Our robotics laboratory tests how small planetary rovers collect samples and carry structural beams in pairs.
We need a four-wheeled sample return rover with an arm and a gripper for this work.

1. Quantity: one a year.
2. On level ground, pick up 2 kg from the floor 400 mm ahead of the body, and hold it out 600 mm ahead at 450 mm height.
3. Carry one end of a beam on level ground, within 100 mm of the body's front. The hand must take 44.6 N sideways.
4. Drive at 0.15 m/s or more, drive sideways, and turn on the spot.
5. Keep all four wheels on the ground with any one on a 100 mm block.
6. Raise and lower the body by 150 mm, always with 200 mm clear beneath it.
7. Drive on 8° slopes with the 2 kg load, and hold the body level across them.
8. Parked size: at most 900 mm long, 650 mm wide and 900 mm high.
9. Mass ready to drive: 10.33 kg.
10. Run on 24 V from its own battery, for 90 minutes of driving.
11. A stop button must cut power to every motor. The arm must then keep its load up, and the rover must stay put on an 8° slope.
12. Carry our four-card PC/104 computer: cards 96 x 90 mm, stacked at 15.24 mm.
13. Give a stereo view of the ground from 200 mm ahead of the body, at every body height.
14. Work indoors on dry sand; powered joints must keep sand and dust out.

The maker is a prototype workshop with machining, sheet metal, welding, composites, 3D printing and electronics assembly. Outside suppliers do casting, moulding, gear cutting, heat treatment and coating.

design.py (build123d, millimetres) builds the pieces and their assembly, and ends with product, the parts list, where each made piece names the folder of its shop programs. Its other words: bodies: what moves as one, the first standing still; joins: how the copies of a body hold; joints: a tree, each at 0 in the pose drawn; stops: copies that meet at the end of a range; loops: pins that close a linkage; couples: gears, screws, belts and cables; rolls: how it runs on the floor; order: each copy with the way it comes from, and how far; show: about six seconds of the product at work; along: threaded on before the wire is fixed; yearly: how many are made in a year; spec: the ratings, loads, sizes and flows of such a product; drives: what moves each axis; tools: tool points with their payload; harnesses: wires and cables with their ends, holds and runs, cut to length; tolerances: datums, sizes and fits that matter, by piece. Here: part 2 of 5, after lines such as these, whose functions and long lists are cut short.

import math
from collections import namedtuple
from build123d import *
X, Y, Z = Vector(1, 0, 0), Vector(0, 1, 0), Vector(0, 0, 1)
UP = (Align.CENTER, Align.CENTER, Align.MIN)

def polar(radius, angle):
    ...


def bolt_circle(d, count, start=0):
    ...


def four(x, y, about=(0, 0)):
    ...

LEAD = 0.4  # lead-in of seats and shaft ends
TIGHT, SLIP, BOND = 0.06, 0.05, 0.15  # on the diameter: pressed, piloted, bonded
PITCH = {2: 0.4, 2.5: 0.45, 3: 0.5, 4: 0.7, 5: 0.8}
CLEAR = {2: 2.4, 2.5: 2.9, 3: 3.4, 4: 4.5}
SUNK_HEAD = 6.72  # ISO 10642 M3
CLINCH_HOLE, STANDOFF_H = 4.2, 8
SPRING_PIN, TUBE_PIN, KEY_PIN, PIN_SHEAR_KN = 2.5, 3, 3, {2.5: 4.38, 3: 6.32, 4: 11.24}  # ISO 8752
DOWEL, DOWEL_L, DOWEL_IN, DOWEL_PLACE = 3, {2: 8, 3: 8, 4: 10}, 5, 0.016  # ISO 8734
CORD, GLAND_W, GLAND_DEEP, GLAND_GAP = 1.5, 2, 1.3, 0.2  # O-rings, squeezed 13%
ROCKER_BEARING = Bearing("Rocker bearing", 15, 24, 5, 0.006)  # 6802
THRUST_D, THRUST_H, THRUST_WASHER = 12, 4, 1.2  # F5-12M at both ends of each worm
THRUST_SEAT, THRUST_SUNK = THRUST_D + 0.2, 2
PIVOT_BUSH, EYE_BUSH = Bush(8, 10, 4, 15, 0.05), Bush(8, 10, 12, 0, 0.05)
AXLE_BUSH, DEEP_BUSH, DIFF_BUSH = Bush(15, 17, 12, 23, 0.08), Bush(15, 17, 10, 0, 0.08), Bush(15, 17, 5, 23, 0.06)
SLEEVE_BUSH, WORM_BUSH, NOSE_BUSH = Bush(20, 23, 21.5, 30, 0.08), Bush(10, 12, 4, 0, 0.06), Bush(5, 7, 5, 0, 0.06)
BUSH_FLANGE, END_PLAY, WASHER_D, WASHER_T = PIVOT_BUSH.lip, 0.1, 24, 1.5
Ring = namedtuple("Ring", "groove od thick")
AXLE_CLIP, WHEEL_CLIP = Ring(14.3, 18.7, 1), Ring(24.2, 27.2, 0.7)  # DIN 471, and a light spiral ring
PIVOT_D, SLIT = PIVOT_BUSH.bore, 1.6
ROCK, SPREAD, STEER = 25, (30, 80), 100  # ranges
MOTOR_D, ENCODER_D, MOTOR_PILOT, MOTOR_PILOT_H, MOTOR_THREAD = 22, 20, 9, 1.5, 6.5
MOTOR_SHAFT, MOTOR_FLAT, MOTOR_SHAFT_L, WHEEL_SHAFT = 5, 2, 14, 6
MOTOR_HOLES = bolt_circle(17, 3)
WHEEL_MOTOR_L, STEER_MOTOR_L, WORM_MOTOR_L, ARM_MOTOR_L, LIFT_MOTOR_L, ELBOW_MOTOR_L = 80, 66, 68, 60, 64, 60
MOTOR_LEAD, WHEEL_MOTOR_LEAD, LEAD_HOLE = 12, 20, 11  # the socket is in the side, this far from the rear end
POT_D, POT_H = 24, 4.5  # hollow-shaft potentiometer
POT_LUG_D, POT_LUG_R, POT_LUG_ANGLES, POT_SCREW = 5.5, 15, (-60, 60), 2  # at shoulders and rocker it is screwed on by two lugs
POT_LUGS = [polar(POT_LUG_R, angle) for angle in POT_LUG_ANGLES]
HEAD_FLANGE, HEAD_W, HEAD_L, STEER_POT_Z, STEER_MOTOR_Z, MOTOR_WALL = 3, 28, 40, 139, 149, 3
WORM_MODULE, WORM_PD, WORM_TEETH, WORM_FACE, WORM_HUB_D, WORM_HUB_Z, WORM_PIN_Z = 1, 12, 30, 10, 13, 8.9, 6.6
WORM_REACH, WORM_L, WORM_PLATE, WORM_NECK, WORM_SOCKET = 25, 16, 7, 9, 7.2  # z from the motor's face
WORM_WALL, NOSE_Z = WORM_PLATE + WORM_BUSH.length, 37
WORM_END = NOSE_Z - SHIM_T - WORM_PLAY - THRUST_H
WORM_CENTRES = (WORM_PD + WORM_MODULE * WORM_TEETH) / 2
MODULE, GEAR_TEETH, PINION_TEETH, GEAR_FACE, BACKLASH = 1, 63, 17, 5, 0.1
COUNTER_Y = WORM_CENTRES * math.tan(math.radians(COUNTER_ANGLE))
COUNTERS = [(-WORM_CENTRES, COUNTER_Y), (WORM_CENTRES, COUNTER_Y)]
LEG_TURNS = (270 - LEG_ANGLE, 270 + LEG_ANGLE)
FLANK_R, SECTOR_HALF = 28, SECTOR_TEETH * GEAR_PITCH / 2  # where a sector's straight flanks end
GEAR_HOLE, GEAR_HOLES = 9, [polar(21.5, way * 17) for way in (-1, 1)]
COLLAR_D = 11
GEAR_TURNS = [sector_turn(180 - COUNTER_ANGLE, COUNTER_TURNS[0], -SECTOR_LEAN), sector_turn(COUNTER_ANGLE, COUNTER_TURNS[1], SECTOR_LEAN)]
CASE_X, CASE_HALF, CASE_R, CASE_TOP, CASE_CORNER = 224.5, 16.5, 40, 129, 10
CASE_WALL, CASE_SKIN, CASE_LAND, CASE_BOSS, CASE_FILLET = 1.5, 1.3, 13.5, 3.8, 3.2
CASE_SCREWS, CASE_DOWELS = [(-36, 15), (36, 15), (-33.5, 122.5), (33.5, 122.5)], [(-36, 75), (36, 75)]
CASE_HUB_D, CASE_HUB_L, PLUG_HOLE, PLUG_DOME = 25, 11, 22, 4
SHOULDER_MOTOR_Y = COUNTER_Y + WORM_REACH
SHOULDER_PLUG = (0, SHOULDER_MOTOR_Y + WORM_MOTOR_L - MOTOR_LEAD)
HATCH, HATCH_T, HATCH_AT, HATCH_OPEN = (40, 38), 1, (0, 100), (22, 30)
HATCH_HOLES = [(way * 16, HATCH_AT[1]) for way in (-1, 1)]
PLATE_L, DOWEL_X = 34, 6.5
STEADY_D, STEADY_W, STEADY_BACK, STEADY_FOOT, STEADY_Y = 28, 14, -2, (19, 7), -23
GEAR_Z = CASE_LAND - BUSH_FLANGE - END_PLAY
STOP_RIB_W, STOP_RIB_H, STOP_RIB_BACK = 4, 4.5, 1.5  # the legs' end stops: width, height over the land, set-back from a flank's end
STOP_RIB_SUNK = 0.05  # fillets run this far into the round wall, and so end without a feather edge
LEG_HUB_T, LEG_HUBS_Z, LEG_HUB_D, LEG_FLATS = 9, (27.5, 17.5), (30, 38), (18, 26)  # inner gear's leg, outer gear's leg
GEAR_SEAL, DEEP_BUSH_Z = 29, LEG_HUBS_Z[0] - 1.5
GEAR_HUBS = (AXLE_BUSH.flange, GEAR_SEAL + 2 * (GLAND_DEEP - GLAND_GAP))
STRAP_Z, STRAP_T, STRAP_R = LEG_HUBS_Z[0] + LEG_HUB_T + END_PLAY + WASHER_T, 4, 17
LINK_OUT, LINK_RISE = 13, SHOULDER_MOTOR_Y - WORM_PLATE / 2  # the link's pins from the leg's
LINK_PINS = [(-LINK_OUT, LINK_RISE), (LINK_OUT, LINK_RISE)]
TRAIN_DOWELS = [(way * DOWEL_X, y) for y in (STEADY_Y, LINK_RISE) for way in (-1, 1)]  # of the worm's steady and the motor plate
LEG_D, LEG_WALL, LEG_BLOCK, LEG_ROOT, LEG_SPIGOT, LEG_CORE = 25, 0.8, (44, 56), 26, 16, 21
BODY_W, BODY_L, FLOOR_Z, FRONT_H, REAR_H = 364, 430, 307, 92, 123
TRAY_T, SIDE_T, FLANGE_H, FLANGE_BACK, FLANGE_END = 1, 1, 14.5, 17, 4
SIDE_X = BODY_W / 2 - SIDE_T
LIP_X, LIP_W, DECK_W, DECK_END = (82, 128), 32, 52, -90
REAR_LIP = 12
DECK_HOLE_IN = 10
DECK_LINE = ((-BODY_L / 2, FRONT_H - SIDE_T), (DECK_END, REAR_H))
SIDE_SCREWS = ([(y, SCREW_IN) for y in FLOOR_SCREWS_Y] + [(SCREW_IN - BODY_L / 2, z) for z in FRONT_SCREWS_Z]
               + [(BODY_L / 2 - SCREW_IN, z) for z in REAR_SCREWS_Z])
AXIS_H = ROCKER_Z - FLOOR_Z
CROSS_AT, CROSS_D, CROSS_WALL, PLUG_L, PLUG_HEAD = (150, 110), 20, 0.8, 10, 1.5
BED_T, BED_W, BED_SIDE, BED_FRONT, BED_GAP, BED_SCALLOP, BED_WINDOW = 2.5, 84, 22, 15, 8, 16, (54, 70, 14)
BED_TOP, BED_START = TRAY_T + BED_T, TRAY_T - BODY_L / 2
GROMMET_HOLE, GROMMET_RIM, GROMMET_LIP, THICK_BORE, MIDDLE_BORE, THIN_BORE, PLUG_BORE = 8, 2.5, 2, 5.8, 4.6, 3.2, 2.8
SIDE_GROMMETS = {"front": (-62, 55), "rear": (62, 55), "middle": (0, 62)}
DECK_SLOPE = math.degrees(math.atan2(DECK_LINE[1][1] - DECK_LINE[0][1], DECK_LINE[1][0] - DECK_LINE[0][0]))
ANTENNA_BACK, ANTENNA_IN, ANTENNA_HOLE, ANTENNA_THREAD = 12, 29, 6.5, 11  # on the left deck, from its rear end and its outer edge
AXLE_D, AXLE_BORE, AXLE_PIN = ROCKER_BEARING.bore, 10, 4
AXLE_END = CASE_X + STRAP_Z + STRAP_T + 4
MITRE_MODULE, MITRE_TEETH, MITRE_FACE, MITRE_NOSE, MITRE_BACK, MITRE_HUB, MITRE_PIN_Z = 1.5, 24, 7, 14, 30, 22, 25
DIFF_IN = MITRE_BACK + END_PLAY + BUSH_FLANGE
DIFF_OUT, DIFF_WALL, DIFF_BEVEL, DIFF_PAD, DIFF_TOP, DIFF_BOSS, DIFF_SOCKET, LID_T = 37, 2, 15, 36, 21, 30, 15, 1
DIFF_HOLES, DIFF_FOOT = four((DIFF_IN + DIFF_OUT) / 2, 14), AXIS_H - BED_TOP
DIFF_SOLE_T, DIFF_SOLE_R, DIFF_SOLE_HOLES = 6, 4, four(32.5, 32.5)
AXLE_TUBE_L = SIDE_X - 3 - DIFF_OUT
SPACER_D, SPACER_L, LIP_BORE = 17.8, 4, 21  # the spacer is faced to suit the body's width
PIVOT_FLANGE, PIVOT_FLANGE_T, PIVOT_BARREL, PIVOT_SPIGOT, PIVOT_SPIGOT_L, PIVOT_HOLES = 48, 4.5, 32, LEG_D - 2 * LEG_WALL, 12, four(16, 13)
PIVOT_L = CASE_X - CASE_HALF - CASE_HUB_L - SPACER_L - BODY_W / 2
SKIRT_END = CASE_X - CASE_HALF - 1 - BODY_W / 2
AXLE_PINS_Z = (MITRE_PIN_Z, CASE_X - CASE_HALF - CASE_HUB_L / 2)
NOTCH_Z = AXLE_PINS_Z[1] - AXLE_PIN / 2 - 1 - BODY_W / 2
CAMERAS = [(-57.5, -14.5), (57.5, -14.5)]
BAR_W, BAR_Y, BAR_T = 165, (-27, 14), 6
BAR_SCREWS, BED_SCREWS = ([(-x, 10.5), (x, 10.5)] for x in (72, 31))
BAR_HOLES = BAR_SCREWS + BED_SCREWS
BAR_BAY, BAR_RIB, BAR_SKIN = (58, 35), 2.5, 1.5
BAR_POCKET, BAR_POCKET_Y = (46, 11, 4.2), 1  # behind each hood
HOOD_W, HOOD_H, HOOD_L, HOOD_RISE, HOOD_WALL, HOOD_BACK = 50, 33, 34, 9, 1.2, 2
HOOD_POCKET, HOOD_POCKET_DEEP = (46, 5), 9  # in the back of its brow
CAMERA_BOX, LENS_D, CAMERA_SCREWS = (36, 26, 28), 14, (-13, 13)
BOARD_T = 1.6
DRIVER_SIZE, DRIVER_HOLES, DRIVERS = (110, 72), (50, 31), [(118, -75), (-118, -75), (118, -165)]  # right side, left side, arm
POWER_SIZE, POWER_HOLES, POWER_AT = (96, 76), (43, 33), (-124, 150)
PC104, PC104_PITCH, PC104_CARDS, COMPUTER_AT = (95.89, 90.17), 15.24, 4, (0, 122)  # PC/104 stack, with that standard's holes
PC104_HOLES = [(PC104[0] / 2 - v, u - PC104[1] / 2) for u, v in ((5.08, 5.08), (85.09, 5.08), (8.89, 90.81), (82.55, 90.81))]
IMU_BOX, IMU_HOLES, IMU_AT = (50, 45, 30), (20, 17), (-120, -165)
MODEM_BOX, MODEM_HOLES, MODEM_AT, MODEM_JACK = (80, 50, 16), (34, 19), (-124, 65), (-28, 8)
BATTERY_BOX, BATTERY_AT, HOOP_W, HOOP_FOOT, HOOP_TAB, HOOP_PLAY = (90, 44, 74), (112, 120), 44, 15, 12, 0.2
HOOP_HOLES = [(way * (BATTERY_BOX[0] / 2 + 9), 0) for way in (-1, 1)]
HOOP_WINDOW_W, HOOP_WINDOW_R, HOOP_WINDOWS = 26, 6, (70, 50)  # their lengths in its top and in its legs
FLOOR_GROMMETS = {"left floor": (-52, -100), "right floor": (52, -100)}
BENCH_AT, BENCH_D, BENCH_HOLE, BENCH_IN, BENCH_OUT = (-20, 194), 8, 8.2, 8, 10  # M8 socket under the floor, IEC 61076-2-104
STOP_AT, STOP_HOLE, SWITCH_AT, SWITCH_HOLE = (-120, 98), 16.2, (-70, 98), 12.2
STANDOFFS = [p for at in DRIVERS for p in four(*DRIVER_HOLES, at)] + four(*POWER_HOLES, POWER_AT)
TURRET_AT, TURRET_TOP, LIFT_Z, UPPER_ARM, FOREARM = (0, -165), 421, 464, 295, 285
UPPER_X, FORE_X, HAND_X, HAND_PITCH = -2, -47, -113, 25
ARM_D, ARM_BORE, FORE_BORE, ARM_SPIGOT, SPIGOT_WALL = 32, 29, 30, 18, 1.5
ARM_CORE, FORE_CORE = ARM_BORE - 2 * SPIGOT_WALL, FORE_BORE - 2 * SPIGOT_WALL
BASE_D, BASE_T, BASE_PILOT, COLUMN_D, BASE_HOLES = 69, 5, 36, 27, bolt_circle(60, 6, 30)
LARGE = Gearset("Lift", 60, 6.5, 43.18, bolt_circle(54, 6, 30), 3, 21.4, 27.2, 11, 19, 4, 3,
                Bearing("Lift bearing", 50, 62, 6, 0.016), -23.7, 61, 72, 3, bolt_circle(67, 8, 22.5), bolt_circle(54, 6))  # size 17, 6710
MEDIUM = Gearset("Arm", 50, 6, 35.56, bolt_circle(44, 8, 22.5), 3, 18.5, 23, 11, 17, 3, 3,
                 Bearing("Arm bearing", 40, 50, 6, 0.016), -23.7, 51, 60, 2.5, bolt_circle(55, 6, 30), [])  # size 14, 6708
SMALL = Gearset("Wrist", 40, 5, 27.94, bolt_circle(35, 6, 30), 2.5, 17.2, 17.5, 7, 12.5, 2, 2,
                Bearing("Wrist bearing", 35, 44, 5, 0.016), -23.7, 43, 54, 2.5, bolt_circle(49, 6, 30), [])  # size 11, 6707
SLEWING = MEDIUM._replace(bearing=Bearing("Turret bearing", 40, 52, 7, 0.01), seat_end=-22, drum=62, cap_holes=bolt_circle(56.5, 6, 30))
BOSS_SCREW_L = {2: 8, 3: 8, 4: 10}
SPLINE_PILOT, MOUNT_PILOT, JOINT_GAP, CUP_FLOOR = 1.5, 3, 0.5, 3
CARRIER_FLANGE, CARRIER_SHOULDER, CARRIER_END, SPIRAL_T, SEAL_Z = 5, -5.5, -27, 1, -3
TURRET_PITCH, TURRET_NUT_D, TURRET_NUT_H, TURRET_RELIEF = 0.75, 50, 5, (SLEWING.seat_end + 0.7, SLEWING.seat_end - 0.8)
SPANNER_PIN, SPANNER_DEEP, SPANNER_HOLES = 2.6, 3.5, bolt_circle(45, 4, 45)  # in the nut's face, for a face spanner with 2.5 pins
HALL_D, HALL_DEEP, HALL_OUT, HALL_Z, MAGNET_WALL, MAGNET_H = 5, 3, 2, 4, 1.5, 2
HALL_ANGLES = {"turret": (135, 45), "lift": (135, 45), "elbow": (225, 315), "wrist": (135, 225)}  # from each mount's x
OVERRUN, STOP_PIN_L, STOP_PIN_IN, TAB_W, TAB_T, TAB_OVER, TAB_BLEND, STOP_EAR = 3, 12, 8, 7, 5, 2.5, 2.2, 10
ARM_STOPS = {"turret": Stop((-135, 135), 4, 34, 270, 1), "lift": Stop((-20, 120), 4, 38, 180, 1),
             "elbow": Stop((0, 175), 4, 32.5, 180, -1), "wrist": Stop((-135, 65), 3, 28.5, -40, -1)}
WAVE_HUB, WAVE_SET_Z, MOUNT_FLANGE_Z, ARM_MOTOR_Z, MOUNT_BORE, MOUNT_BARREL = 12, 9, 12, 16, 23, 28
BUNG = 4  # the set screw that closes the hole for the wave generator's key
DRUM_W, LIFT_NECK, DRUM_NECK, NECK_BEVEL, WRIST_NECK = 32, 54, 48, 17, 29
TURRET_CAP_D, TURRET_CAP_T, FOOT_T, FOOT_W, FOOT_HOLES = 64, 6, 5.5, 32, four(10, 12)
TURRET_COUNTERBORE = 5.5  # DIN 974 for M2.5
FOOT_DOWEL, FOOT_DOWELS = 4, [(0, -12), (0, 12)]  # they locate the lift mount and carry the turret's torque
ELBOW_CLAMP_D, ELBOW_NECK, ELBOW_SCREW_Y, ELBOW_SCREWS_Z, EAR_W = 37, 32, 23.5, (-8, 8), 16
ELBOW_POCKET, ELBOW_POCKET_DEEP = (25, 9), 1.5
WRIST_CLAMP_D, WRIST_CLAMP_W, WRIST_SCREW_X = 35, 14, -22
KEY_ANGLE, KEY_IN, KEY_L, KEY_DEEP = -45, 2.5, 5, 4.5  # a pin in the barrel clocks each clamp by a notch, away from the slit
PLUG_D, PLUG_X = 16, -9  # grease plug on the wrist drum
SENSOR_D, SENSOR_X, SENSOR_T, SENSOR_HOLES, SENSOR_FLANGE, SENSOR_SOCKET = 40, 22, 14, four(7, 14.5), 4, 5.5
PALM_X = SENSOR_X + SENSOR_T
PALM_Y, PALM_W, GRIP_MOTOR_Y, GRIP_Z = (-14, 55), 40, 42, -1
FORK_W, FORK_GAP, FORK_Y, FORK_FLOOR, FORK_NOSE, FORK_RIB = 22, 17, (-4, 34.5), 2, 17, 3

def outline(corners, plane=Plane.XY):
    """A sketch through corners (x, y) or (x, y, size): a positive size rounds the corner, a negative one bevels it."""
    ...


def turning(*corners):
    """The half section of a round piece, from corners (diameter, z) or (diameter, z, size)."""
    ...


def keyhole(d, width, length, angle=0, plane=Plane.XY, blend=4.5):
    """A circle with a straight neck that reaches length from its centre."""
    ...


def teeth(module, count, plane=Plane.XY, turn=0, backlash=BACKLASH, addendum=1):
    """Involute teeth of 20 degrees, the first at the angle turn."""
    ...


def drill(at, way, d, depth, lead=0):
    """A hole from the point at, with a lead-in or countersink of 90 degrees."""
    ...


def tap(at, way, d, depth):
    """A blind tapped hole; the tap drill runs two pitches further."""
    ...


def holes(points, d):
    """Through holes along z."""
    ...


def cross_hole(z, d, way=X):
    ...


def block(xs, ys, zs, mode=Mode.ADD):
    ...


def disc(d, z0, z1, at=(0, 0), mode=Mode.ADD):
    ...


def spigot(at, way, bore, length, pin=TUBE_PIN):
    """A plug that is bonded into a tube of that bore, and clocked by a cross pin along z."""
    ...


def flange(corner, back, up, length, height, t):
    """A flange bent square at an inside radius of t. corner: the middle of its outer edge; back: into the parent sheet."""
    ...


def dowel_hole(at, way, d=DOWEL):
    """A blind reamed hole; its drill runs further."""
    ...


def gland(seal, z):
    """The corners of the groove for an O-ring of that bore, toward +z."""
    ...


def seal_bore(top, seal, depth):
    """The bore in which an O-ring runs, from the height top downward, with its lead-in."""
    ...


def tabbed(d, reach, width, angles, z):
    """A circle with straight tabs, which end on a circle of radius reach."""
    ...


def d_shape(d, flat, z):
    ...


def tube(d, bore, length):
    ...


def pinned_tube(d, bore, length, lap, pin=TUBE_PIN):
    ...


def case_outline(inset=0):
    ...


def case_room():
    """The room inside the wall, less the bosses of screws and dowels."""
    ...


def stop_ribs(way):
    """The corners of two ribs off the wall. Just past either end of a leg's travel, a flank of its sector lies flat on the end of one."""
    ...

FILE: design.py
def case_land(way):
    """The floor is thinned, except here, where bushes, steady, motor plate and the ends of the ribs bear."""
    rib_x, rib_y = stop_ribs(way)[0][0]
    foot, head = (12, STEADY_Y - 5, 4), [(WORM_CENTRES + 11, COUNTER_Y, 9), (18, SHOULDER_MOTOR_Y + 1, 4)]
    near = [foot, (abs(rib_x), rib_y), (WORM_CENTRES, 2, 6), (WORM_CENTRES, COUNTER_Y - 16, 6), *head]
    far = [foot, (WORM_CENTRES, -8, 10), (WORM_CENTRES, COUNTER_Y - 15), *head]
    return outline([(way * x, *rest) for x, *rest in near] + [(-way * x, *rest) for x, *rest in reversed(far)])


def leave_rib(pocket, corners):
    """Takes a rib out of a pocket's sketch, with a fillet wherever one of its sides runs out."""
    rib = add(outline(corners), mode=Mode.SUBTRACT)
    on_rib = pocket.vertices().filter_by(lambda v: rib.distance_to(v) < 0.01)
    fillet(on_rib.filter_by(lambda v: all(math.dist((v.X, v.Y), p) > 0.01 for p in corners)), CASE_FILLET)


def case_pocket(way, land=None):
    """The room beside the ribs and the land. The lower rib grows out of the round wall, the upper one out of a screw's boss."""
    lower, upper = stop_ribs(way)
    with BuildSketch() as pocket:
        add(case_outline(CASE_WALL - STOP_RIB_SUNK))
        if land:
            add(land, mode=Mode.SUBTRACT)
        leave_rib(pocket, lower)
        add(case_room(), mode=Mode.INTERSECT)
        with Locations(CASE_SCREWS[0 if way > 0 else 1]):
            Rectangle(2 * CASE_BOSS, CASE_BOSS, align=(Align.CENTER, Align.MIN), mode=Mode.SUBTRACT)
        leave_rib(pocket, upper)
    return pocket.sketch


def case_half(way):
    """Either half of the shoulder case, on the side way of the split."""
    with BuildPart() as half:
        extrude(case_outline(), way * CASE_HALF)
        extrude(case_room(), way * (CASE_LAND - STOP_RIB_H), mode=Mode.SUBTRACT)
        extrude(case_pocket(way), way * CASE_LAND, mode=Mode.SUBTRACT)
        extrude(case_pocket(way, case_land(way)), way * (CASE_HALF - CASE_SKIN), mode=Mode.SUBTRACT)
        for x, y in COUNTERS:
            drill((x, y, way * CASE_LAND), way * Z, PIVOT_BUSH.od, CASE_HALF - CASE_LAND, 0.3)
        for x, y in TRAIN_DOWELS:
            drill((x, y, way * CASE_LAND), way * Z, DOWEL, CASE_HALF - CASE_LAND, 0.3)
        drill((0, STEADY_Y, way * CASE_HALF), -way * Z, CLEAR[3], CASE_HALF, (SUNK_HEAD - CLEAR[3]) / 2)
        for x, y in CASE_DOWELS:
            drill((x, y, 0), way * Z, 3, 6, 0.3)
            drill((x, y, 0), way * Z, 2.8, 7)
    return half.part


def make_shoulder_case():
    end = -CASE_HALF - CASE_HUB_L
    with BuildPart() as case:
        add(case_half(-1))
        disc(CASE_HUB_D, -CASE_HALF, end)
        drill((0, 0, end), Z, AXLE_D, -end, LEAD)
        cross_hole(end + CASE_HUB_L / 2, AXLE_PIN, Y)
        holes(CASE_SCREWS, CLEAR[3])
        holes(LINK_PINS, CLEAR[4])
        holes([SHOULDER_PLUG], PLUG_HOLE)
        holes(shifted(POT_LUGS, COUNTERS[0]), POT_SCREW)
    return case.part


def make_shoulder_cover():
    with BuildPart() as cover:
        add(case_half(1))
        drill((0, 0, CASE_LAND), Z, GEAR_SEAL + 2 * GLAND_DEEP, CASE_HALF - CASE_LAND, LEAD)  # the outer gear's O-ring runs here
        holes(LINK_PINS, CLEAR[4])
        for x, y in CASE_SCREWS:
            tap((x, y, 0), Z, 3, 9.5)
        for at in HATCH_HOLES:
            disc(2 * CASE_BOSS, CASE_LAND - 1, CASE_HALF, at)
        holes(HATCH_HOLES, 3)
        with BuildSketch():
            with Locations(HATCH_AT):
                RectangleRounded(*HATCH_OPEN, 6.5)
        extrude(amount=CASE_HALF, mode=Mode.SUBTRACT)
    return cover.part


def make_shoulder_hatch():
    with BuildPart() as hatch:
        with BuildSketch():
            with Locations(HATCH_AT):
                RectangleRounded(*HATCH, 2)
        extrude(amount=HATCH_T)
        holes(HATCH_HOLES, CLEAR[3])
    return hatch.part


def make_motor_plate():
    with BuildPart() as plate:
        Box(2 * CASE_LAND, PLATE_L, WORM_PLATE, align=UP)
        disc(MOTOR_D, WORM_PLATE, WORM_WALL)
        Hole(MOTOR_PILOT / 2)
        drill((0, 0, WORM_WALL), -Z, WORM_BUSH.od, WORM_BUSH.length + THRUST_H, 0.3)
        holes(MOTOR_HOLES, CLEAR[2.5])
        for way in (-1, 1):
            drill((CASE_LAND, way * LINK_OUT, WORM_PLATE / 2), -X, 4, 2 * CASE_LAND)
            for y in (-DOWEL_X, DOWEL_X):
                dowel_hole((way * CASE_LAND, y, WORM_PLATE / 2), -way * X)
    return plate.part


def nose_seats(at, way):
    """The seats of the thrust bearing and the bush at a worm's nose; at is the middle of the floor on which the bearing's shim lies."""
    drill(Vector(at) - way * THRUST_SUNK, way, THRUST_SEAT, THRUST_SUNK)
    drill(at, way, NOSE_BUSH.od, NOSE_BUSH.length)
    drill(at, way, NOSE_BUSH.od - 0.2, NOSE_BUSH.length + 1)


def make_worm_steady():
    """Stands between case and cover below the rocker axis, and reaches up between the two sectors to bear the worm's nose."""
    seat, face, half = SHOULDER_MOTOR_Y - NOSE_Z, GEAR_Z - GEAR_FACE - SLEEVE_BUSH.lip - END_PLAY, STEADY_W / 2
    with BuildPart() as steady:
        for neck in ((STEADY_W, seat, 90), (STEADY_FOOT[0], -STEADY_Y, 270)):
            extrude(keyhole(STEADY_D, *neck, Plane.XY.offset(STEADY_BACK)), face - STEADY_BACK)
        block((-half, half), (SLEEVE_BUSH.flange / 2 + 0.4, seat + THRUST_SUNK), (-half, half))
        with Locations((0, STEADY_Y)):
            Box(*STEADY_FOOT, 2 * CASE_LAND)
        Hole(SLEEVE_BUSH.bore / 2 + 0.5)
        nose_seats((0, seat, 0), -Y)
        for way in (-1, 1):
            tap((0, STEADY_Y, way * CASE_LAND), -way * Z, 3, 8)
            for x in (-DOWEL_X, DOWEL_X):
                dowel_hole((x, STEADY_Y, way * CASE_LAND), -way * Z)
    return steady.part


def leg_gear_blank(k):
    """A sector on a sleeve that ends in a hexagon for the leg's hub; the middle tooth points along x."""
    low, start, end = (-GEAR_Z, GEAR_Z - GEAR_FACE)[k], LEG_HUBS_Z[k], LEG_HUBS_Z[k] + LEG_HUB_T
    hub, tip, plane = GEAR_HUBS[k], MODULE * (GEAR_TEETH / 2 + 1), Plane.XY.offset(low)
    flank = [(0, hub / 2), (*polar(FLANK_R, SECTOR_HALF), 4.5), polar(1.4 * tip, SECTOR_HALF)]
    if k:
        sleeve = [(SLEEVE_BUSH.od, low, -0.3), (hub, low), *gland(GEAR_SEAL, (CASE_LAND + CASE_HALF) / 2), (hub, start, -0.3),
                  (hub - 2, start), (hub - 2, end, -LEAD), (SLEEVE_BUSH.od, end)]
    else:
        sleeve = [(AXLE_BUSH.od, low, -0.3), (hub, low), (hub, low + GEAR_FACE), (SLEEVE_BUSH.bore, low + GEAR_FACE), (SLEEVE_BUSH.bore, end, -LEAD),
                  (AXLE_D + 0.4, end), (AXLE_D + 0.4, DEEP_BUSH_Z), (AXLE_BUSH.od, DEEP_BUSH_Z)]
    with BuildPart() as gear:
        disc(2 * tip, low, low + GEAR_FACE)
        extrude(outline([(x, -y, *r) for x, y, *r in flank] + flank[::-1], plane), GEAR_FACE, mode=Mode.INTERSECT)
        Hole(hub / 2 - 1)
        revolve(turning(*sleeve), Axis.Z)
        holes(GEAR_HOLES, GEAR_HOLE)
        with BuildSketch(Plane.XY.offset(start)):
            Circle(hub)
            RegularPolygon(LEG_FLATS[k] / 2, 6, major_radius=False, rotation=30 + LEG_TURNS[k] - GEAR_TURNS[k], mode=Mode.SUBTRACT)
        extrude(amount=LEG_HUB_T, mode=Mode.SUBTRACT)
    return gear.part


def leg_gear(k):
    with BuildPart() as gear:
        add(leg_gear_blank(k))
        extrude(teeth(MODULE, GEAR_TEETH, addendum=1.1), STRAP_Z, both=True, mode=Mode.INTERSECT)
    return gear.part


def make_inner_leg_gear():
    return leg_gear(0)


def make_outer_leg_gear():
    return leg_gear(1)


def worm_blank():
    """It runs in bushes of its own between two thrust bearings; the motor's flatted shaft slides in its socket, and only turns it."""
    d, nose, start, tip = WORM_PD + 2 * WORM_MODULE, NOSE_BUSH.bore, WORM_END - WORM_L, NOSE_Z + NOSE_BUSH.length
    floor, bevel = WORM_PLATE + WORM_SOCKET + 2, 2.4 * WORM_MODULE
    with BuildPart() as worm:
        revolve(turning((0, floor), (2 * MOTOR_FLAT, floor), (2 * MOTOR_FLAT, WORM_PLATE), (WORM_BUSH.bore, WORM_PLATE, -0.3), (WORM_BUSH.bore, WORM_WALL + 1),
                        (WORM_NECK, WORM_WALL + 1), (WORM_NECK, start), (d, start, -bevel), (d, WORM_END, -bevel),
                        (nose, WORM_END), (nose, tip, -0.3), (0, tip)), Axis.Z)
    return worm.part


def make_worm():
    lead, r = math.pi * WORM_MODULE, WORM_PD / 2
    first = WORM_REACH - 3 * lead
    gap = [(r + h, (lead + BACKLASH) / 4 + h * math.tan(math.radians(20))) for h in (-1.25 * WORM_MODULE, 1.2 * WORM_MODULE)]
    section = outline([(x, first - half) for x, half in gap] + [(x, first + half) for x, half in reversed(gap)], Plane.XZ)
    with BuildPart() as worm:
        add(worm_blank())
        turn = sweep(section, Edge.make_helix(lead, lead, r, (0, 0, first)), is_frenet=True, mode=Mode.PRIVATE)
        for k in range(6):
            add(Pos(0, 0, k * lead) * turn, mode=Mode.SUBTRACT)
        extrude(d_shape(MOTOR_SHAFT + SLIP, MOTOR_FLAT + SLIP / 2, WORM_PLATE), WORM_SOCKET, mode=Mode.SUBTRACT)
    return worm.part


def countershaft(tail):
    """A pinion cut on its shaft; the tail carries the potentiometer."""
    end, face = -CASE_HALF - tail, GEAR_FACE - GEAR_Z
    with BuildPart() as shaft:
        revolve(turning((0, end), (PIVOT_D, end, -LEAD), (PIVOT_D, -GEAR_Z), (COLLAR_D + 2, -GEAR_Z), (COLLAR_D + 2, face), (COLLAR_D, face, 0.8),
                        (COLLAR_D, -WORM_FACE / 2), (PIVOT_D, -WORM_FACE / 2), (PIVOT_D, CASE_HALF, -LEAD), (0, CASE_HALF)), Axis.Z)
        extrude(teeth(MODULE, PINION_TEETH, Plane.XY.offset(-GEAR_Z)), GEAR_FACE)
        cross_hole(WORM_PIN_Z, SPRING_PIN)
    return shaft.part


def make_countershaft():
    return countershaft(0)


def make_sensed_countershaft():
    return countershaft(POT_H + 0.5)


def make_countershaft_spacer():
    return tube(COLLAR_D, PIVOT_D + 0.1, GEAR_Z - WORM_HUB_Z)


def make_shoulder_strap():
    top, wide = LINK_RISE + 7, LINK_OUT + 7
    with BuildPart() as strap:
        Cylinder(STRAP_R, STRAP_T, align=UP)
        extrude(outline([(-STRAP_R + 2, 8), (STRAP_R - 2, 8), (7, LINK_RISE / 2, 15), (wide, LINK_RISE - 3, 5), (wide, top, 6),
                         (-wide, top, 6), (-wide, LINK_RISE - 3, 5), (-7, LINK_RISE / 2, 15)]), STRAP_T)
        Hole((AXLE_D + 0.1) / 2)
        holes(LINK_PINS, CLEAR[4])
        holes([(0, LINK_RISE - 8)], 12)
    return strap.part


# ---------------------------------------------------------------- Differential

def make_half_shaft():
    groove = CASE_X + STRAP_Z + STRAP_T
    groove_end = groove + AXLE_CLIP.thick + END_PLAY
    with BuildPart() as shaft:
        revolve(turning((AXLE_BORE, MITRE_NOSE), (AXLE_D, MITRE_NOSE, -LEAD), (AXLE_D, groove), (AXLE_CLIP.groove, groove),
                        (AXLE_CLIP.groove, groove_end), (AXLE_D, groove_end), (AXLE_D, AXLE_END, -LEAD), (AXLE_BORE, AXLE_END)), Axis.Z)
        for z in AXLE_PINS_Z:
            cross_hole(z, AXLE_PIN, Y)
    return shaft.part


def make_spider_shaft():
    """Borne in both walls of the case: one spider is pinned to it, the other idles on it."""
    shoulder, end = DIFF_OUT - 0.2, DIFF_OUT + POT_H + 0.5
    with BuildPart() as shaft:
        revolve(turning((0, MITRE_NOSE), (AXLE_BORE, MITRE_NOSE), (AXLE_BORE, -DIFF_OUT), (AXLE_D, -DIFF_OUT, -LEAD), (AXLE_D, shoulder),
                        (PIVOT_D, shoulder), (PIVOT_D, end, -LEAD), (0, end)), Axis.Z)
        cross_hole(MITRE_PIN_Z, AXLE_PIN, Y)
    return shaft.part


def make_axle_tube():
    """With the case, the two tubes make a beam from wall to wall, so that the floor carries no wheel load."""
    return tube(LEG_D, LEG_D - 2 * LEG_WALL, AXLE_TUBE_L)


def make_shaft_spacer():
    return tube(SPACER_D, AXLE_D + 0.1, SPACER_L)


def make_differential_case():
    pad, slant = DIFF_PAD / 2, 2 * DIFF_IN - DIFF_BEVEL + math.sqrt(2) * DIFF_WALL
    quarter = [(DIFF_OUT, pad, 1), (slant - pad, pad, 5.5), (slant - DIFF_OUT, DIFF_OUT, 1)]
    room = [(DIFF_IN, DIFF_IN - DIFF_BEVEL, 8), (DIFF_IN - DIFF_BEVEL, DIFF_IN, 8)]
    with BuildPart() as case:
        with BuildSketch(Plane.XY.offset(-DIFF_FOOT)):  # the sole takes the arm bed's moment at its four corners
            RectangleRounded(2 * DIFF_OUT, 2 * DIFF_OUT, DIFF_SOLE_R)
        extrude(amount=DIFF_SOLE_T)
        for corners, mode in ((quarter, Mode.ADD), (room, Mode.SUBTRACT)):
            half = corners + [(-x, y, r) for x, y, r in reversed(corners)]
            extrude(outline(half + [(-x, -y, r) for x, y, r in half], Plane.XY.offset(-DIFF_FOOT)), DIFF_FOOT + DIFF_TOP, mode=mode)
        for way in (X, -X):
            with Locations(Plane(origin=way * DIFF_OUT, z_dir=way)):
                Cylinder(DIFF_BOSS / 2, DIFF_SOCKET, align=UP)
            drill(way * (DIFF_OUT + DIFF_SOCKET), -way, LEG_D + BOND, DIFF_SOCKET, LEAD)
        for way in (X, Y):
            cross_hole(0, DIFF_BUSH.od, way)
        for x, y in DIFF_HOLES:
            tap((x, y, DIFF_TOP), -Z, 3, 6)
        for z, x in POT_LUGS:
            drill((x, DIFF_OUT, z), -Y, POT_SCREW, DIFF_OUT / 2)
        holes(DIFF_SOLE_HOLES, 3)
    return case.part


def make_differential_lid():
    with BuildPart() as lid:
        extrude(outline([(i * (DIFF_OUT + 1.5), j * DIFF_OUT, DIFF_PAD / 2 - DIFF_OUT) for i, j in ((1, 1), (-1, 1), (-1, -1), (1, -1))]), LID_T)
        holes(DIFF_HOLES, CLEAR[3])
    return lid.part


def make_pivot_housing():
    """Its spigot carries the axle tube; the shoulder's cross pin stops in the two notches of its skirt."""
    seat, pilot, skirt = ROCKER_BEARING.seat, PIVOT_SPIGOT - 0.2, CASE_HUB_D + 1
    apex, (wide, high) = AXLE_PIN / 2 / math.sin(math.radians(ROCK)), polar(PIVOT_BARREL, 90 - ROCK)
    with BuildPart() as housing:
        revolve(turning((LIP_BORE, -PIVOT_SPIGOT_L), (pilot, -PIVOT_SPIGOT_L, -0.3), (pilot, 0), (PIVOT_FLANGE, 0), (PIVOT_FLANGE, PIVOT_FLANGE_T, -0.5),
                        (PIVOT_BARREL, PIVOT_FLANGE_T, 1), (PIVOT_BARREL, SKIRT_END, -0.5), (skirt, SKIRT_END, -LEAD), (skirt, PIVOT_L),
                        (seat, PIVOT_L, -LEAD), (seat, PIVOT_L - ROCKER_BEARING.width), (LIP_BORE, PIVOT_L - ROCKER_BEARING.width)), Axis.Z)
        for way in (-1, 1):
            notch = outline([(0, -way * apex), (way * wide, way * (high - apex)), (-way * wide, way * (high - apex))], Plane.XY.offset(NOTCH_Z))
            extrude(notch, SKIRT_END - NOTCH_Z, mode=Mode.SUBTRACT)
        holes(PIVOT_HOLES, 3)
    return housing.part


# ---------------------------------------------------------------- Body

def shifted(points, by):
    return [(x + by[0], y + by[1]) for x, y in points]


def floor_holes():
    """The holes in the tray's floor, by diameter."""
    return {CLINCH_HOLE: STANDOFFS + shifted(HOOP_HOLES, BATTERY_AT), GROMMET_HOLE: list(FLOOR_GROMMETS.values()),
            CLEAR[4]: shifted(BASE_HOLES, TURRET_AT), BENCH_HOLE: [BENCH_AT],
            CLEAR[3]: DIFF_SOLE_HOLES + shifted(PC104_HOLES, COMPUTER_AT) + four(*IMU_HOLES, IMU_AT) + four(*MODEM_HOLES, MODEM_AT)}


def make_tray():
    t, end = TRAY_T, BODY_L / 2
    front, rear = FRONT_H - 2 * t, REAR_H - 2 * t
    with BuildPart() as tray:
        extrude(outline([(-end, front), (-end, 0, 2 * t), (end, 0, 2 * t), (end, rear), (end - t, rear), (end - t, t, t),
                         (t - end, t, t), (t - end, front)], Plane.YZ), SIDE_X - 2 * t, both=True)
        for way in (-1, 1):
            flange((way * SIDE_X, 0, 0), -way * X, Z, BODY_L - 2 * FLANGE_BACK, FLANGE_H, t)
            for side, high in ((-1, FRONT_H), (1, REAR_H)):
                flange((way * SIDE_X, side * end, high / 2), -way * X, -side * Y, high - 2 * FLANGE_END, FLANGE_H, t)
            flange((way * sum(LIP_X) / 2, -end, FRONT_H), -Z, Y, LIP_X[1] - LIP_X[0], LIP_W, t)
        flange((0, end, REAR_H), -Z, -Y, 2 * (SIDE_X - 2 * t), REAR_LIP, t)
        with Locations(Plane.YZ):
            holes(SIDE_SCREWS, CLINCH_HOLE)
        for d, points in floor_holes().items():
            with Locations(*points):
                Cylinder(d / 2, t, align=UP, mode=Mode.SUBTRACT)
        for x, z in BAR_HOLES:
            drill((x, -end, z), Y, CLEAR[3], t)
        for (x, z), d in ((STOP_AT, STOP_HOLE), (SWITCH_AT, SWITCH_HOLE)):
            drill((x, end, z), -Y, d, t)
    return tray.part


def wall_outline():
    return outline([(-BODY_L / 2, 0, 2), (BODY_L / 2, 0, 2), (BODY_L / 2, REAR_H, 2), DECK_LINE[1], DECK_LINE[0]])


def wall_holes():
    """The holes in a side wall, by diameter."""
    return {CLEAR[3]: SIDE_SCREWS + shifted(PIVOT_HOLES, (0, AXIS_H)), PIVOT_SPIGOT: [(0, AXIS_H)], CLEAR[4]: [CROSS_AT],
            GROMMET_HOLE: list(SIDE_GROMMETS.values())}

def make_right_wall():
    """x runs to the rear and y up; the sloping front deck is bent inward."""
    start, end = (Vector(*p) for p in DECK_LINE)
    up = Z.cross(end - start).normalized()
    with BuildPart() as wall:
        extrude(wall_outline(), SIDE_T)
        flange((start + end) / 2 + up * 2 * SIDE_T + Z * SIDE_T, -up, -Z, (end - start).length - 2, DECK_W, SIDE_T)
        drill((start + end) / 2 + up * 2 * SIDE_T + Z * (SIDE_T - DECK_HOLE_IN), -up, CLEAR[4], SIDE_T)  # for the outdoor cover
        for d, points in wall_holes().items():
            holes(points, d)
    return wall.part


def antenna_seat():
    """On top of the left wall's deck, in that wall's axes."""
    along, up = (Vector(*polar(1, DECK_SLOPE + turn)) for turn in (0, 90))
    return Plane(origin=Vector(DECK_LINE[1]) - along * ANTENNA_BACK + up * 2 * SIDE_T + Z * (ANTENNA_IN - SIDE_T), x_dir=Z, z_dir=up)


def make_left_wall():
    with BuildPart() as wall:
        mirror(make_right_wall(), Plane.XY)
        drill(antenna_seat().origin, -antenna_seat().z_dir, ANTENNA_HOLE, SIDE_T)
    return wall.part


def bed_window():
    with BuildSketch() as window:
        with Locations((0, TURRET_AT[1] / 2)):
            RectangleRounded(*BED_WINDOW)
    return window.sketch


def bed_scallop(plane):
    """Clears the case's bosses. It begins well behind the front screws, where the case has taken over much of the moment."""
    with BuildSketch(plane) as scallop:
        with Locations((DIFF_OUT / 2, AXIS_H - TRAY_T)):
            SlotCenterToCenter(DIFF_OUT, 2 * BED_SCALLOP)
    return scallop.sketch


def make_arm_bed():
    """A channel from the front wall to the differential, which takes the arm's moments off the floor."""
    t, half, start = BED_T, BED_W / 2, BED_START + BED_GAP
    with BuildPart() as bed:
        block((2 * t - half, half - 2 * t), (BED_START + 2 * t, DIFF_OUT), (0, t))
        flange((0, BED_START, 0), Y, Z, BED_W - 4 * t, BED_FRONT, t)
        for way in (-1, 1):
            flange((way * half, (start + DIFF_OUT) / 2, 0), -way * X, Z, DIFF_OUT - start, BED_SIDE, t)
        extrude(bed_scallop(Plane.YZ), half, both=True, mode=Mode.SUBTRACT)
        extrude(bed_window(), t, mode=Mode.SUBTRACT)
        holes([TURRET_AT], BASE_PILOT)
        holes(shifted(BASE_HOLES, TURRET_AT), CLEAR[4])
        holes(DIFF_SOLE_HOLES, CLEAR[3])
        for x, z in BED_SCREWS:
            drill((x, BED_START, z - TRAY_T), Y, CLEAR[3], t)
    return bed.part


def make_cross_tube():
    return tube(CROSS_D, CROSS_D - 2 * CROSS_WALL, 2 * (SIDE_X - PLUG_HEAD))


def make_tube_plug():
    d = CROSS_D - 2 * CROSS_WALL - BOND
    with BuildPart() as plug:
        revolve(turning((4, 0), (CROSS_D, 0), (CROSS_D, -PLUG_HEAD), (d, -PLUG_HEAD), (d, -PLUG_L, -LEAD), (4, -PLUG_L)), Axis.Z)
    return plug.part


def strap_window(length, plane=Plane.XY):
    with BuildSketch(plane) as window:
        RectangleRounded(length, HOOP_WINDOW_W, HOOP_WINDOW_R)
    return window.sketch


def make_battery_strap():
    t, (x, y, top) = TRAY_T, (BATTERY_BOX[0] / 2 + HOOP_PLAY, BATTERY_BOX[1] / 2 + HOOP_PLAY, BATTERY_BOX[2])
    outer = [(x + HOOP_FOOT, t), (x + t, t, t), (x + t, top + t, 2 * t)]
    inner = [(x, top, t), (x, 0, 2 * t), (x + HOOP_FOOT, 0)]
    with BuildPart() as strap:
        extrude(outline(inner + outer + [(-u, *rest) for u, *rest in reversed(inner + outer)], Plane.XZ), y - t, both=True)
        for way in (-1, 1):
            flange((0, way * (y + t), top + t), -way * Y, -Z, HOOP_W, HOOP_TAB, t)
        for plane, length in zip((Plane.XY.offset(top), Plane(origin=(0, 0, (top + t) / 2), x_dir=Z, z_dir=X)), HOOP_WINDOWS):
            extrude(strap_window(length, plane), x + 2 * t, both=True, mode=Mode.SUBTRACT)
        holes(HOOP_HOLES, CLEAR[3])
    return strap.part


def make_camera_bar():
    middle = sum(BAR_Y) / 2
    with BuildPart() as bar:
        block((-BAR_W / 2, BAR_W / 2), BAR_Y, (0, BAR_T))
        with BuildSketch(Plane.XY.offset(BAR_T)) as pockets:  # four pockets leave crossed ribs
            with Locations((0, middle)):
                Rectangle(*BAR_BAY)
                for way in (-1, 1):
                    Rectangle(BAR_W, BAR_RIB, rotation=way * math.degrees(math.atan2(BAR_BAY[1], BAR_BAY[0])), mode=Mode.SUBTRACT)
            fillet(pockets.vertices(), 2.2)
            with Locations([(x, BAR_POCKET_Y) for x, _ in CAMERAS]):
                RectangleRounded(*BAR_POCKET)
        extrude(amount=BAR_SKIN - BAR_T, mode=Mode.SUBTRACT)
        holes(CAMERAS, LENS_D + 1)
        holes([(x + dx, y) for x, y in CAMERAS for dx in CAMERA_SCREWS], CLEAR[2.5])
        holes(BAR_HOLES, 3)
    return bar.part


def make_camera_hood():
    half = HOOD_H / 2
    with BuildPart() as hood:
        extrude(outline([(-half, 0), (half + HOOD_RISE, 0), (half + HOOD_RISE, 3), (half, HOOD_L - 8), (half, HOOD_L), (-half, HOOD_L)], Plane.YZ),
                HOOD_W / 2, both=True)
        with BuildSketch(Plane.XY.offset(HOOD_BACK)):
            RectangleRounded(HOOD_W - 2 * HOOD_WALL, HOOD_H - 2 * HOOD_WALL, 4.2)  # round corners
        extrude(amount=HOOD_L, mode=Mode.SUBTRACT)
        with BuildSketch():
            with Locations((0, half + HOOD_POCKET[1] / 2)):
                SlotOverall(*HOOD_POCKET)
        extrude(amount=HOOD_POCKET_DEEP, mode=Mode.SUBTRACT)
        Hole((LENS_D + 1) / 2)
        holes([(x, 0) for x in CAMERA_SCREWS], CLEAR[2.5])
    return hood.part


def bare_board(size, hole_at):
    with BuildPart() as board:
        Box(*size, BOARD_T, align=UP)
        holes(four(*hole_at), 3.2)
    return board.part


def make_driver_board():
    return bare_board(DRIVER_SIZE, DRIVER_HOLES)


def make_power_board():
    return bare_board(POWER_SIZE, POWER_HOLES)


# ---------------------------------------------------------------- Arm

def mount_face(gears):
    return gears.width - MOUNT_PILOT


def drum_middle(gears):
    return mount_face(gears) - JOINT_GAP - DRUM_W / 2


def drum_end(gears):
    return drum_middle(gears) - DRUM_W / 2


def drum_mouth(gears):
    return gears.seal + 2 * GLAND_DEEP


def drum_rim(gears):
    return drum_end(gears) + DRUM_W


def magnet_sizes(gears):
    """Outside and bore of a drum's ring magnet, which passes over the O-ring."""
    bore = gears.seal + 2 * CORD + 1
    return bore + 2 * MAGNET_WALL, bore


def hall_seats(gears, joint):
    """Where a mount's two angle sensors stand out of its rim."""
    return [Plane(origin=(*polar(gears.drum / 2 - 1, angle), mount_face(gears) + HALL_Z), x_dir=Z, z_dir=(*polar(1, angle), 0)) for angle in HALL_ANGLES[joint]]


def boss_screws(gears):
    return bolt_circle(gears.boss_circle, 6)


def boss_dowels(gears):
    return bolt_circle(gears.boss_circle, 3, 30)


def spiral_ring(gears):
    return Ring(gears.bearing.bore - 1, gears.bearing.bore + 3, SPIRAL_T)


TURRET_Z = TURRET_TOP - TURRET_CAP_T + drum_end(MEDIUM)  # the turret's circular spline
PEDESTAL_L = TURRET_Z - FLOOR_Z - BED_TOP
ELBOW_CLAMP_Z = drum_middle(MEDIUM) + UPPER_X - FORE_X
WRIST_CLAMP_Z = drum_middle(SMALL) + FORE_X - HAND_X
ELBOW_KEY, WRIST_KEY = (Plane(origin=(*polar(MOUNT_BARREL / 2, KEY_ANGLE - turn), z + KEY_IN), z_dir=(*polar(-1, KEY_ANGLE - turn), 0))
                        for turn, z in ((180, ELBOW_CLAMP_Z - ARM_D / 2), (HAND_PITCH + 90, WRIST_CLAMP_Z - WRIST_CLAMP_W / 2)))


def mount_seats(gears, joint):
    """What every mount has: seats for circular spline, motor and angle sensors, and a plugged way to the wave generator's set screw."""
    face, rim = (0, 0, mount_face(gears)), gears.drum / 2 - 1
    drill(face, Z, gears.od, MOUNT_PILOT, 0.3)
    drill(face, Z, gears.pitch + 1, MOUNT_PILOT + 0.5)
    drill(face, Z, MOUNT_BORE, ARM_MOTOR_Z - MOTOR_WALL - face[2])
    drill(face, Z, MOTOR_PILOT, ARM_MOTOR_Z - face[2])
    for x, y in MOTOR_HOLES:
        drill((x, y, ARM_MOTOR_Z), -Z, CLEAR[2.5], MOTOR_WALL)
    for x, y in gears.holes:
        drill((x, y, gears.width), Z, CLEAR[gears.screw], MOUNT_FLANGE_Z - gears.width)
    drill((-rim, 0, WAVE_SET_Z), X, BUNG - PITCH[BUNG], rim)
    drill((-rim - 1, 0, WAVE_SET_Z), X, BUNG, BUNG + 2.5)
    for sensor in hall_seats(gears, joint):
        drill(sensor.origin, -sensor.z_dir, HALL_D, HALL_DEEP)


def barrel_mount(gears, joint, key, shoulder, end):
    """A flange with a barrel round the motor; the clamp of the upper arm or the hand stops against the shoulder."""
    d, face = gears.drum - 2, mount_face(gears)
    with BuildPart() as mount:
        extrude(ARM_STOPS[joint].plan(d, face), MOUNT_FLANGE_Z - face)
        revolve(turning((0, MOUNT_FLANGE_Z), (MOUNT_BARREL + 2, MOUNT_FLANGE_Z), (MOUNT_BARREL + 2, shoulder),
                        (MOUNT_BARREL, shoulder), (MOUNT_BARREL, end, -LEAD), (MOUNT_BORE, end, -LEAD), (MOUNT_BORE, ARM_MOTOR_Z), (0, ARM_MOTOR_Z)), Axis.Z)
        mount_seats(gears, joint)
        drill(key.origin, key.z_dir, KEY_PIN, MOUNT_BARREL / 2)
    return mount.part


def make_elbow_mount():
    return barrel_mount(MEDIUM, "elbow", ELBOW_KEY, ELBOW_CLAMP_Z - ARM_D / 2, ELBOW_CLAMP_Z + ARM_D / 2 + 6)


def make_wrist_mount():
    return barrel_mount(SMALL, "wrist", WRIST_KEY, WRIST_CLAMP_Z - WRIST_CLAMP_W / 2, WRIST_CLAMP_Z + WRIST_CLAMP_W / 2)


def make_arm_pedestal():
    d, face, foot, pilot = SLEWING.drum - 2, mount_face(MEDIUM), PEDESTAL_L - BASE_T, BASE_PILOT - 0.2
    stop = ARM_STOPS["turret"]
    with BuildPart() as pedestal:
        extrude(tabbed(d, stop.radius + STOP_EAR / 2, STOP_EAR, [stop.angle], face), MOUNT_FLANGE_Z - face)
        holes([stop.at], stop.pin)
        revolve(turning((0, MOUNT_FLANGE_Z), (COLUMN_D, MOUNT_FLANGE_Z), (COLUMN_D, foot), (BASE_D, foot),
                        (BASE_D, PEDESTAL_L), (pilot, PEDESTAL_L), (pilot, PEDESTAL_L + 2, -LEAD), (MOUNT_BORE, PEDESTAL_L + 2, -LEAD),
                        (MOUNT_BORE, ARM_MOTOR_Z), (0, ARM_MOTOR_Z)), Axis.Z)
        mount_seats(SLEWING, "turret")
        for points, size in ((BASE_HOLES, 4), (MEDIUM.holes, 6.5)):  # the larger holes pass a driver
            for x, y in points:
                drill((x, y, foot), Z, size, BASE_T)
        drill((-d / 2, 0, ARM_MOTOR_Z + ARM_MOTOR_L - MOTOR_LEAD), X, LEAD_HOLE, d / 2)
    return pedestal.part


def make_lift_mount():
    """Stands on the turret's cap, toward +x; its foot reaches under the drum."""
    sole, centre = LIFT_Z - TURRET_TOP, drum_middle(LARGE) - UPPER_X
    with BuildPart() as mount:
        extrude(keyhole(LARGE.drum - 2, FOOT_W, sole, plane=Plane.XY.offset(mount_face(LARGE)), blend=6.5), ARM_MOTOR_Z - mount_face(LARGE))
        extrude(ARM_STOPS["lift"].plan(LARGE.drum - 2, mount_face(LARGE)), ARM_MOTOR_Z - mount_face(LARGE))
        block((sole - FOOT_T, sole), (-FOOT_W / 2, FOOT_W / 2), (centre + FOOT_HOLES[0][0] - 5, ARM_MOTOR_Z))
        mount_seats(LARGE, "lift")
        disc(LARGE.pitch + 1, LARGE.width, ARM_MOTOR_Z - MOTOR_WALL, mode=Mode.SUBTRACT)
        for x, y in LARGE.holes:
            drill((x, y, ARM_MOTOR_Z), -Z, 6.5, ARM_MOTOR_Z - MOUNT_FLANGE_Z)
        for z, y in FOOT_HOLES:
            drill((sole, y, centre + z), -X, CLEAR[4], FOOT_T)
        for z, y in FOOT_DOWELS:
            drill((sole, y, centre + z), -X, FOOT_DOWEL, FOOT_T, 0.3)
    return mount.part


def carrier(gears, nose=None):
    """Holds the circular spline, and carries the drum's seal and bearings round the flexspline. nose: its end, if that takes no circlip."""
    seat, bore, ring, groove = gears.bearing.journal, gears.pitch + 1, spiral_ring(gears), gears.seat_end
    groove_end, rim, shoulder = groove - ring.thick - END_PLAY, drum_mouth(gears) - 2 * GLAND_GAP, round(race(gears.bearing))
    nose = nose or [(seat, CARRIER_END, -LEAD), (seat, groove_end), (ring.groove, groove_end), (ring.groove, groove), (seat, groove)]
    with BuildPart() as piece:
        revolve(turning((bore, CARRIER_END), *nose, (seat, CARRIER_SHOULDER), (shoulder, CARRIER_SHOULDER), (shoulder, -CARRIER_FLANGE),
                        (rim, -CARRIER_FLANGE), *gland(gears.seal, SEAL_Z), (rim, SPLINE_PILOT), (gears.od, SPLINE_PILOT, -0.3),
                        (gears.od, 0), (bore, 0)), Axis.Z)
        for x, y in gears.holes:
            if math.hypot(x, y) - gears.screw / 2 > seat / 2:
                drill((x, y, 0), -Z, gears.screw, -CARRIER_SHOULDER)
            else:
                tap((x, y, 0), -Z, gears.screw, CARRIER_FLANGE)
    return piece.part


def make_turret_carrier():
    d, (start, end) = SLEWING.bearing.bore, TURRET_RELIEF
    return carrier(SLEWING, [(d, CARRIER_END, -0.5), (d, end), (d - 1.2, end), (d - 1.2, start), (SLEWING.bearing.journal, start)])


def make_turret_nut():
    """Preloads the turret's bearings; its nose bears on the inner ring alone."""
    d, nose = SLEWING.bearing.bore, round(race(SLEWING.bearing))
    with BuildPart() as nut:
        revolve(turning((d, 0), (nose, 0), (nose, 0.5), (TURRET_NUT_D, 0.5), (TURRET_NUT_D, TURRET_NUT_H), (d, TURRET_NUT_H)), Axis.Z)
        for x, y in SPANNER_HOLES:
            drill((x, y, TURRET_NUT_H), -Z, SPANNER_PIN, SPANNER_DEEP)
    return nut.part


def make_lift_carrier():
    return carrier(LARGE)


def make_arm_carrier():
    return carrier(MEDIUM)


def make_wrist_carrier():
    return carrier(SMALL)


def drum_bores(gears):
    shoulder, groove, bearing, end, rim = CARRIER_SHOULDER, gears.seat_end, gears.bearing, drum_end(gears), drum_rim(gears)
    drill((0, 0, rim), -Z, magnet_sizes(gears)[0] + 2 * SLIP, MAGNET_H)
    seal_bore(rim - MAGNET_H, gears.seal, rim - MAGNET_H - shoulder)
    drill((0, 0, shoulder), -Z, bearing.seat, bearing.width, LEAD)
    drill((0, 0, end), Z, bearing.seat, groove + bearing.width - end, LEAD)
    drill((0, 0, end), Z, bearing.od - 2, DRUM_W)
    for x, y in gears.cap_holes:
        tap((x, y, end), Z, 2.5, 6.5)


def make_turret_drum():
    rim = drum_rim(SLEWING)
    with BuildPart() as drum:
        disc(SLEWING.drum, drum_end(SLEWING), rim)
        extrude(ARM_STOPS["turret"].plan(SLEWING.drum, rim), -TAB_T)
        drum_bores(SLEWING)
    return drum.part


def link_drum(gears, neck, bore, stop):
    middle = drum_middle(gears)
    with BuildPart() as drum:
        extrude(keyhole(gears.drum, ARM_D, neck, 180, Plane.XY.offset(drum_end(gears)), 8), DRUM_W)
        for turn in (45, 135, 225, 315):  # the neck's corners are bevelled toward the tube
            with Locations(Pos(-neck, 0, middle) * Rot(turn, 0, 0)):
                block((0, NECK_BEVEL), (ARM_D / 2, ARM_D), (-ARM_D / 4, ARM_D / 4), Mode.SUBTRACT)
        spigot((-neck, 0, middle), -X, bore, ARM_SPIGOT)
        drill((-neck - ARM_SPIGOT, 0, middle), X, bore - 2 * SPIGOT_WALL, neck + ARM_SPIGOT - stop.radius - stop.pin)
        drill((*stop.at, drum_rim(gears)), -Z, stop.pin, STOP_PIN_IN + 0.5)
        drum_bores(gears)
    return drum.part


def make_lift_drum():
    return link_drum(LARGE, LIFT_NECK, ARM_BORE, ARM_STOPS["lift"])


def make_elbow_drum():
    return link_drum(MEDIUM, DRUM_NECK, FORE_BORE, ARM_STOPS["elbow"])


def make_wrist_drum():
    r, middle, stop = SMALL.drum / 2, drum_middle(SMALL), ARM_STOPS["wrist"]
    with BuildPart() as drum:
        with BuildSketch(Plane.XY.offset(drum_end(SMALL))) as plan:
            Circle(r)
            Rectangle(WRIST_NECK, 2 * r, align=(Align.MAX, Align.CENTER))
            chamfer(plan.vertices().group_by(Axis.X)[0], r - ARM_D / 2)
        extrude(amount=DRUM_W)
        spigot((-WRIST_NECK, 0, middle), -X, FORE_BORE, ARM_SPIGOT)
        drill((-WRIST_NECK - ARM_SPIGOT, 0, middle), X, FORE_CORE, ARM_SPIGOT + 3)
        drill((*polar(stop.radius, stop.angle + 180), drum_rim(SMALL)), -Z, stop.pin, STOP_PIN_IN + 0.5)
        drum_bores(SMALL)
        drill((PLUG_X, r, middle), -Y, 5, r)
    return drum.part


def make_grease_plug():
    with BuildPart() as plug:
        revolve(turning((0, -6), (5, -6, -0.6), (5, -1.5), (3.8, -1.5), (3.8, 0), (PLUG_D, 0), (PLUG_D, 3.5, -1), (0, 3.5)), Axis.Z)
        block((-PLUG_D, PLUG_D), (-SLIT / 2, SLIT / 2), (2, 4), Mode.SUBTRACT)
    return plug.part


def drum_cap(gears, d, thick):
    """The output flange: piloted in the drum and in the flexspline."""
    end, pilot, nose = drum_end(gears), gears.bearing.seat - SLIP, gears.pilot - SLIP
    with BuildPart() as cap:
        revolve(turning((0, end - thick), (d, end - thick, -0.3), (d, end), (pilot, end), (pilot, end + 1, -0.3), (gears.boss, end + 1),
                        (gears.boss, -gears.cup), (nose, -gears.cup), (nose, 2 - gears.cup, -LEAD), (0, 2 - gears.cup)), Axis.Z)
        holes(gears.cap_holes, CLEAR[2.5])
        for x, y in boss_dowels(gears):
            dowel_hole((x, y, -gears.cup), -Z, gears.dowel)
        for x, y in boss_screws(gears):
            tap((x, y, -gears.cup), -Z, gears.boss_screw, BOSS_SCREW_L[gears.boss_screw] - CUP_FLOOR + 1.5 * PITCH[gears.boss_screw])
    return cap.part


def make_lift_cap():
    return drum_cap(LARGE, LARGE.drum, LARGE.cap)


def make_elbow_cap():
    return drum_cap(MEDIUM, MEDIUM.drum, MEDIUM.cap)


def make_wrist_cap():
    return drum_cap(SMALL, SMALL.drum, SMALL.cap)


def make_turret_cap():
    with BuildPart() as cap:
        add(drum_cap(SLEWING, TURRET_CAP_D, TURRET_CAP_T))
        for x, y in SLEWING.cap_holes:
            drill((x, y, drum_end(MEDIUM) - TURRET_CAP_T), Z, TURRET_COUNTERBORE, TURRET_CAP_T - MEDIUM.cap)
        holes(FOOT_HOLES, 4)
        for x, y in FOOT_DOWELS:
            dowel_hole((x, y, drum_end(MEDIUM) - TURRET_CAP_T), Z, FOOT_DOWEL)
    return cap.part


def key_notch(z):
    """In the face of a clamp that meets its barrel's shoulder."""
    with BuildSketch(Plane.XY.offset(z)) as notch:
        with Locations(polar(MOUNT_BARREL / 2, KEY_ANGLE)):
            SlotCenterToCenter(KEY_L, KEY_PIN + 2 * SLIP, rotation=KEY_ANGLE)
    return notch.sketch


def make_elbow_clamp():
    """The link runs along +x; the slit opens toward +y."""
    with BuildPart() as clamp:
        extrude(keyhole(ELBOW_CLAMP_D, ARM_D, ELBOW_NECK, blend=8), ARM_D / 2, both=True)
        extrude(keyhole(ELBOW_CLAMP_D, EAR_W, ELBOW_SCREW_Y + 5, 90), ARM_D / 2, both=True)
        extrude(outline([(0, 0), (ELBOW_NECK, ARM_D / 2), (EAR_W / 2, ARM_D / 2, 5), (EAR_W / 2, ELBOW_SCREW_Y)]), ARM_D / 2, both=True)
        spigot((ELBOW_NECK, 0, 0), X, ARM_BORE, ARM_SPIGOT)
        drill((ELBOW_NECK + ARM_SPIGOT, 0, 0), -X, ARM_CORE, ELBOW_NECK + ARM_SPIGOT - MOUNT_BARREL / 2 - 3)
        drill((0, 0, -ARM_D / 2), Z, MOUNT_BARREL, ARM_D, LEAD)
        extrude(key_notch(-ARM_D / 2), KEY_DEEP, mode=Mode.SUBTRACT)
        block((-SLIT / 2, SLIT / 2), (0, ELBOW_CLAMP_D), (-ARM_D, ARM_D), Mode.SUBTRACT)
        with BuildSketch(Plane.XZ.offset(ELBOW_CLAMP_D / 2)):
            SlotOverall(*ELBOW_POCKET, rotation=90)
        extrude(amount=-ELBOW_POCKET_DEEP, mode=Mode.SUBTRACT)
        for z in ELBOW_SCREWS_Z:
            drill((-EAR_W / 2, ELBOW_SCREW_Y, z), X, CLEAR[4], EAR_W / 2)
            drill((0, ELBOW_SCREW_Y, z), X, 4, EAR_W / 2)
    return clamp.part


def make_forearm_tube():
    return pinned_tube(ARM_D, FORE_BORE, FOREARM - DRUM_NECK - WRIST_NECK, ARM_SPIGOT)


# ---------------------------------------------------------------- Gripper

def make_wrist_clamp():
    with BuildPart() as clamp:
        extrude(keyhole(WRIST_CLAMP_D, EAR_W, 5 - WRIST_SCREW_X, 180), WRIST_CLAMP_W / 2, both=True)
        block((0, SENSOR_X), (-WRIST_CLAMP_D / 2, WRIST_CLAMP_D / 2), (-WRIST_CLAMP_W / 2, WRIST_CLAMP_W / 2))
        block((SENSOR_X - SENSOR_FLANGE, SENSOR_X), (-12, 12), (-SENSOR_D / 2 + 1, SENSOR_D / 2 - 1))
        drill((0, 0, -WRIST_CLAMP_W / 2), Z, MOUNT_BARREL, WRIST_CLAMP_W, LEAD)
        extrude(key_notch(-WRIST_CLAMP_W / 2), KEY_DEEP, mode=Mode.SUBTRACT)
        block((-WRIST_CLAMP_D, 0), (-SLIT / 2, SLIT / 2), (-WRIST_CLAMP_W, WRIST_CLAMP_W), Mode.SUBTRACT)
        drill((WRIST_SCREW_X, -EAR_W / 2, 0), Y, CLEAR[4], EAR_W / 2)
        drill((WRIST_SCREW_X, 0, 0), Y, 4, EAR_W / 2)
        for y, z in SENSOR_HOLES:
            drill((SENSOR_X, y, z), -X, CLEAR[3], SENSOR_FLANGE)
    return clamp.part


GRIP_MOTOR_TURN = 180  # its screws clear the worm wheel, and its socket faces down
GRIP_MOTOR = Plane(Plane(origin=(PALM_X, GRIP_MOTOR_Y, GRIP_Z), x_dir=-Y, z_dir=X).location * Rot(0, 0, GRIP_MOTOR_TURN))
GUARD = Plane(origin=(PALM_X - WORM_MOTOR_L, GRIP_MOTOR_Y, GRIP_Z), x_dir=-Z, z_dir=X)  # on the motor's rear face


def palm_head(x):
    """The outline that the palm shares with the cowl's flange."""
    return outline([(FORK_Y[1], -PALM_W / 2), (PALM_Y[1], -PALM_W / 2, 4), (PALM_Y[1], PALM_W / 2, 4), (FORK_Y[1], PALM_W / 2)], Plane.YZ.offset(x))
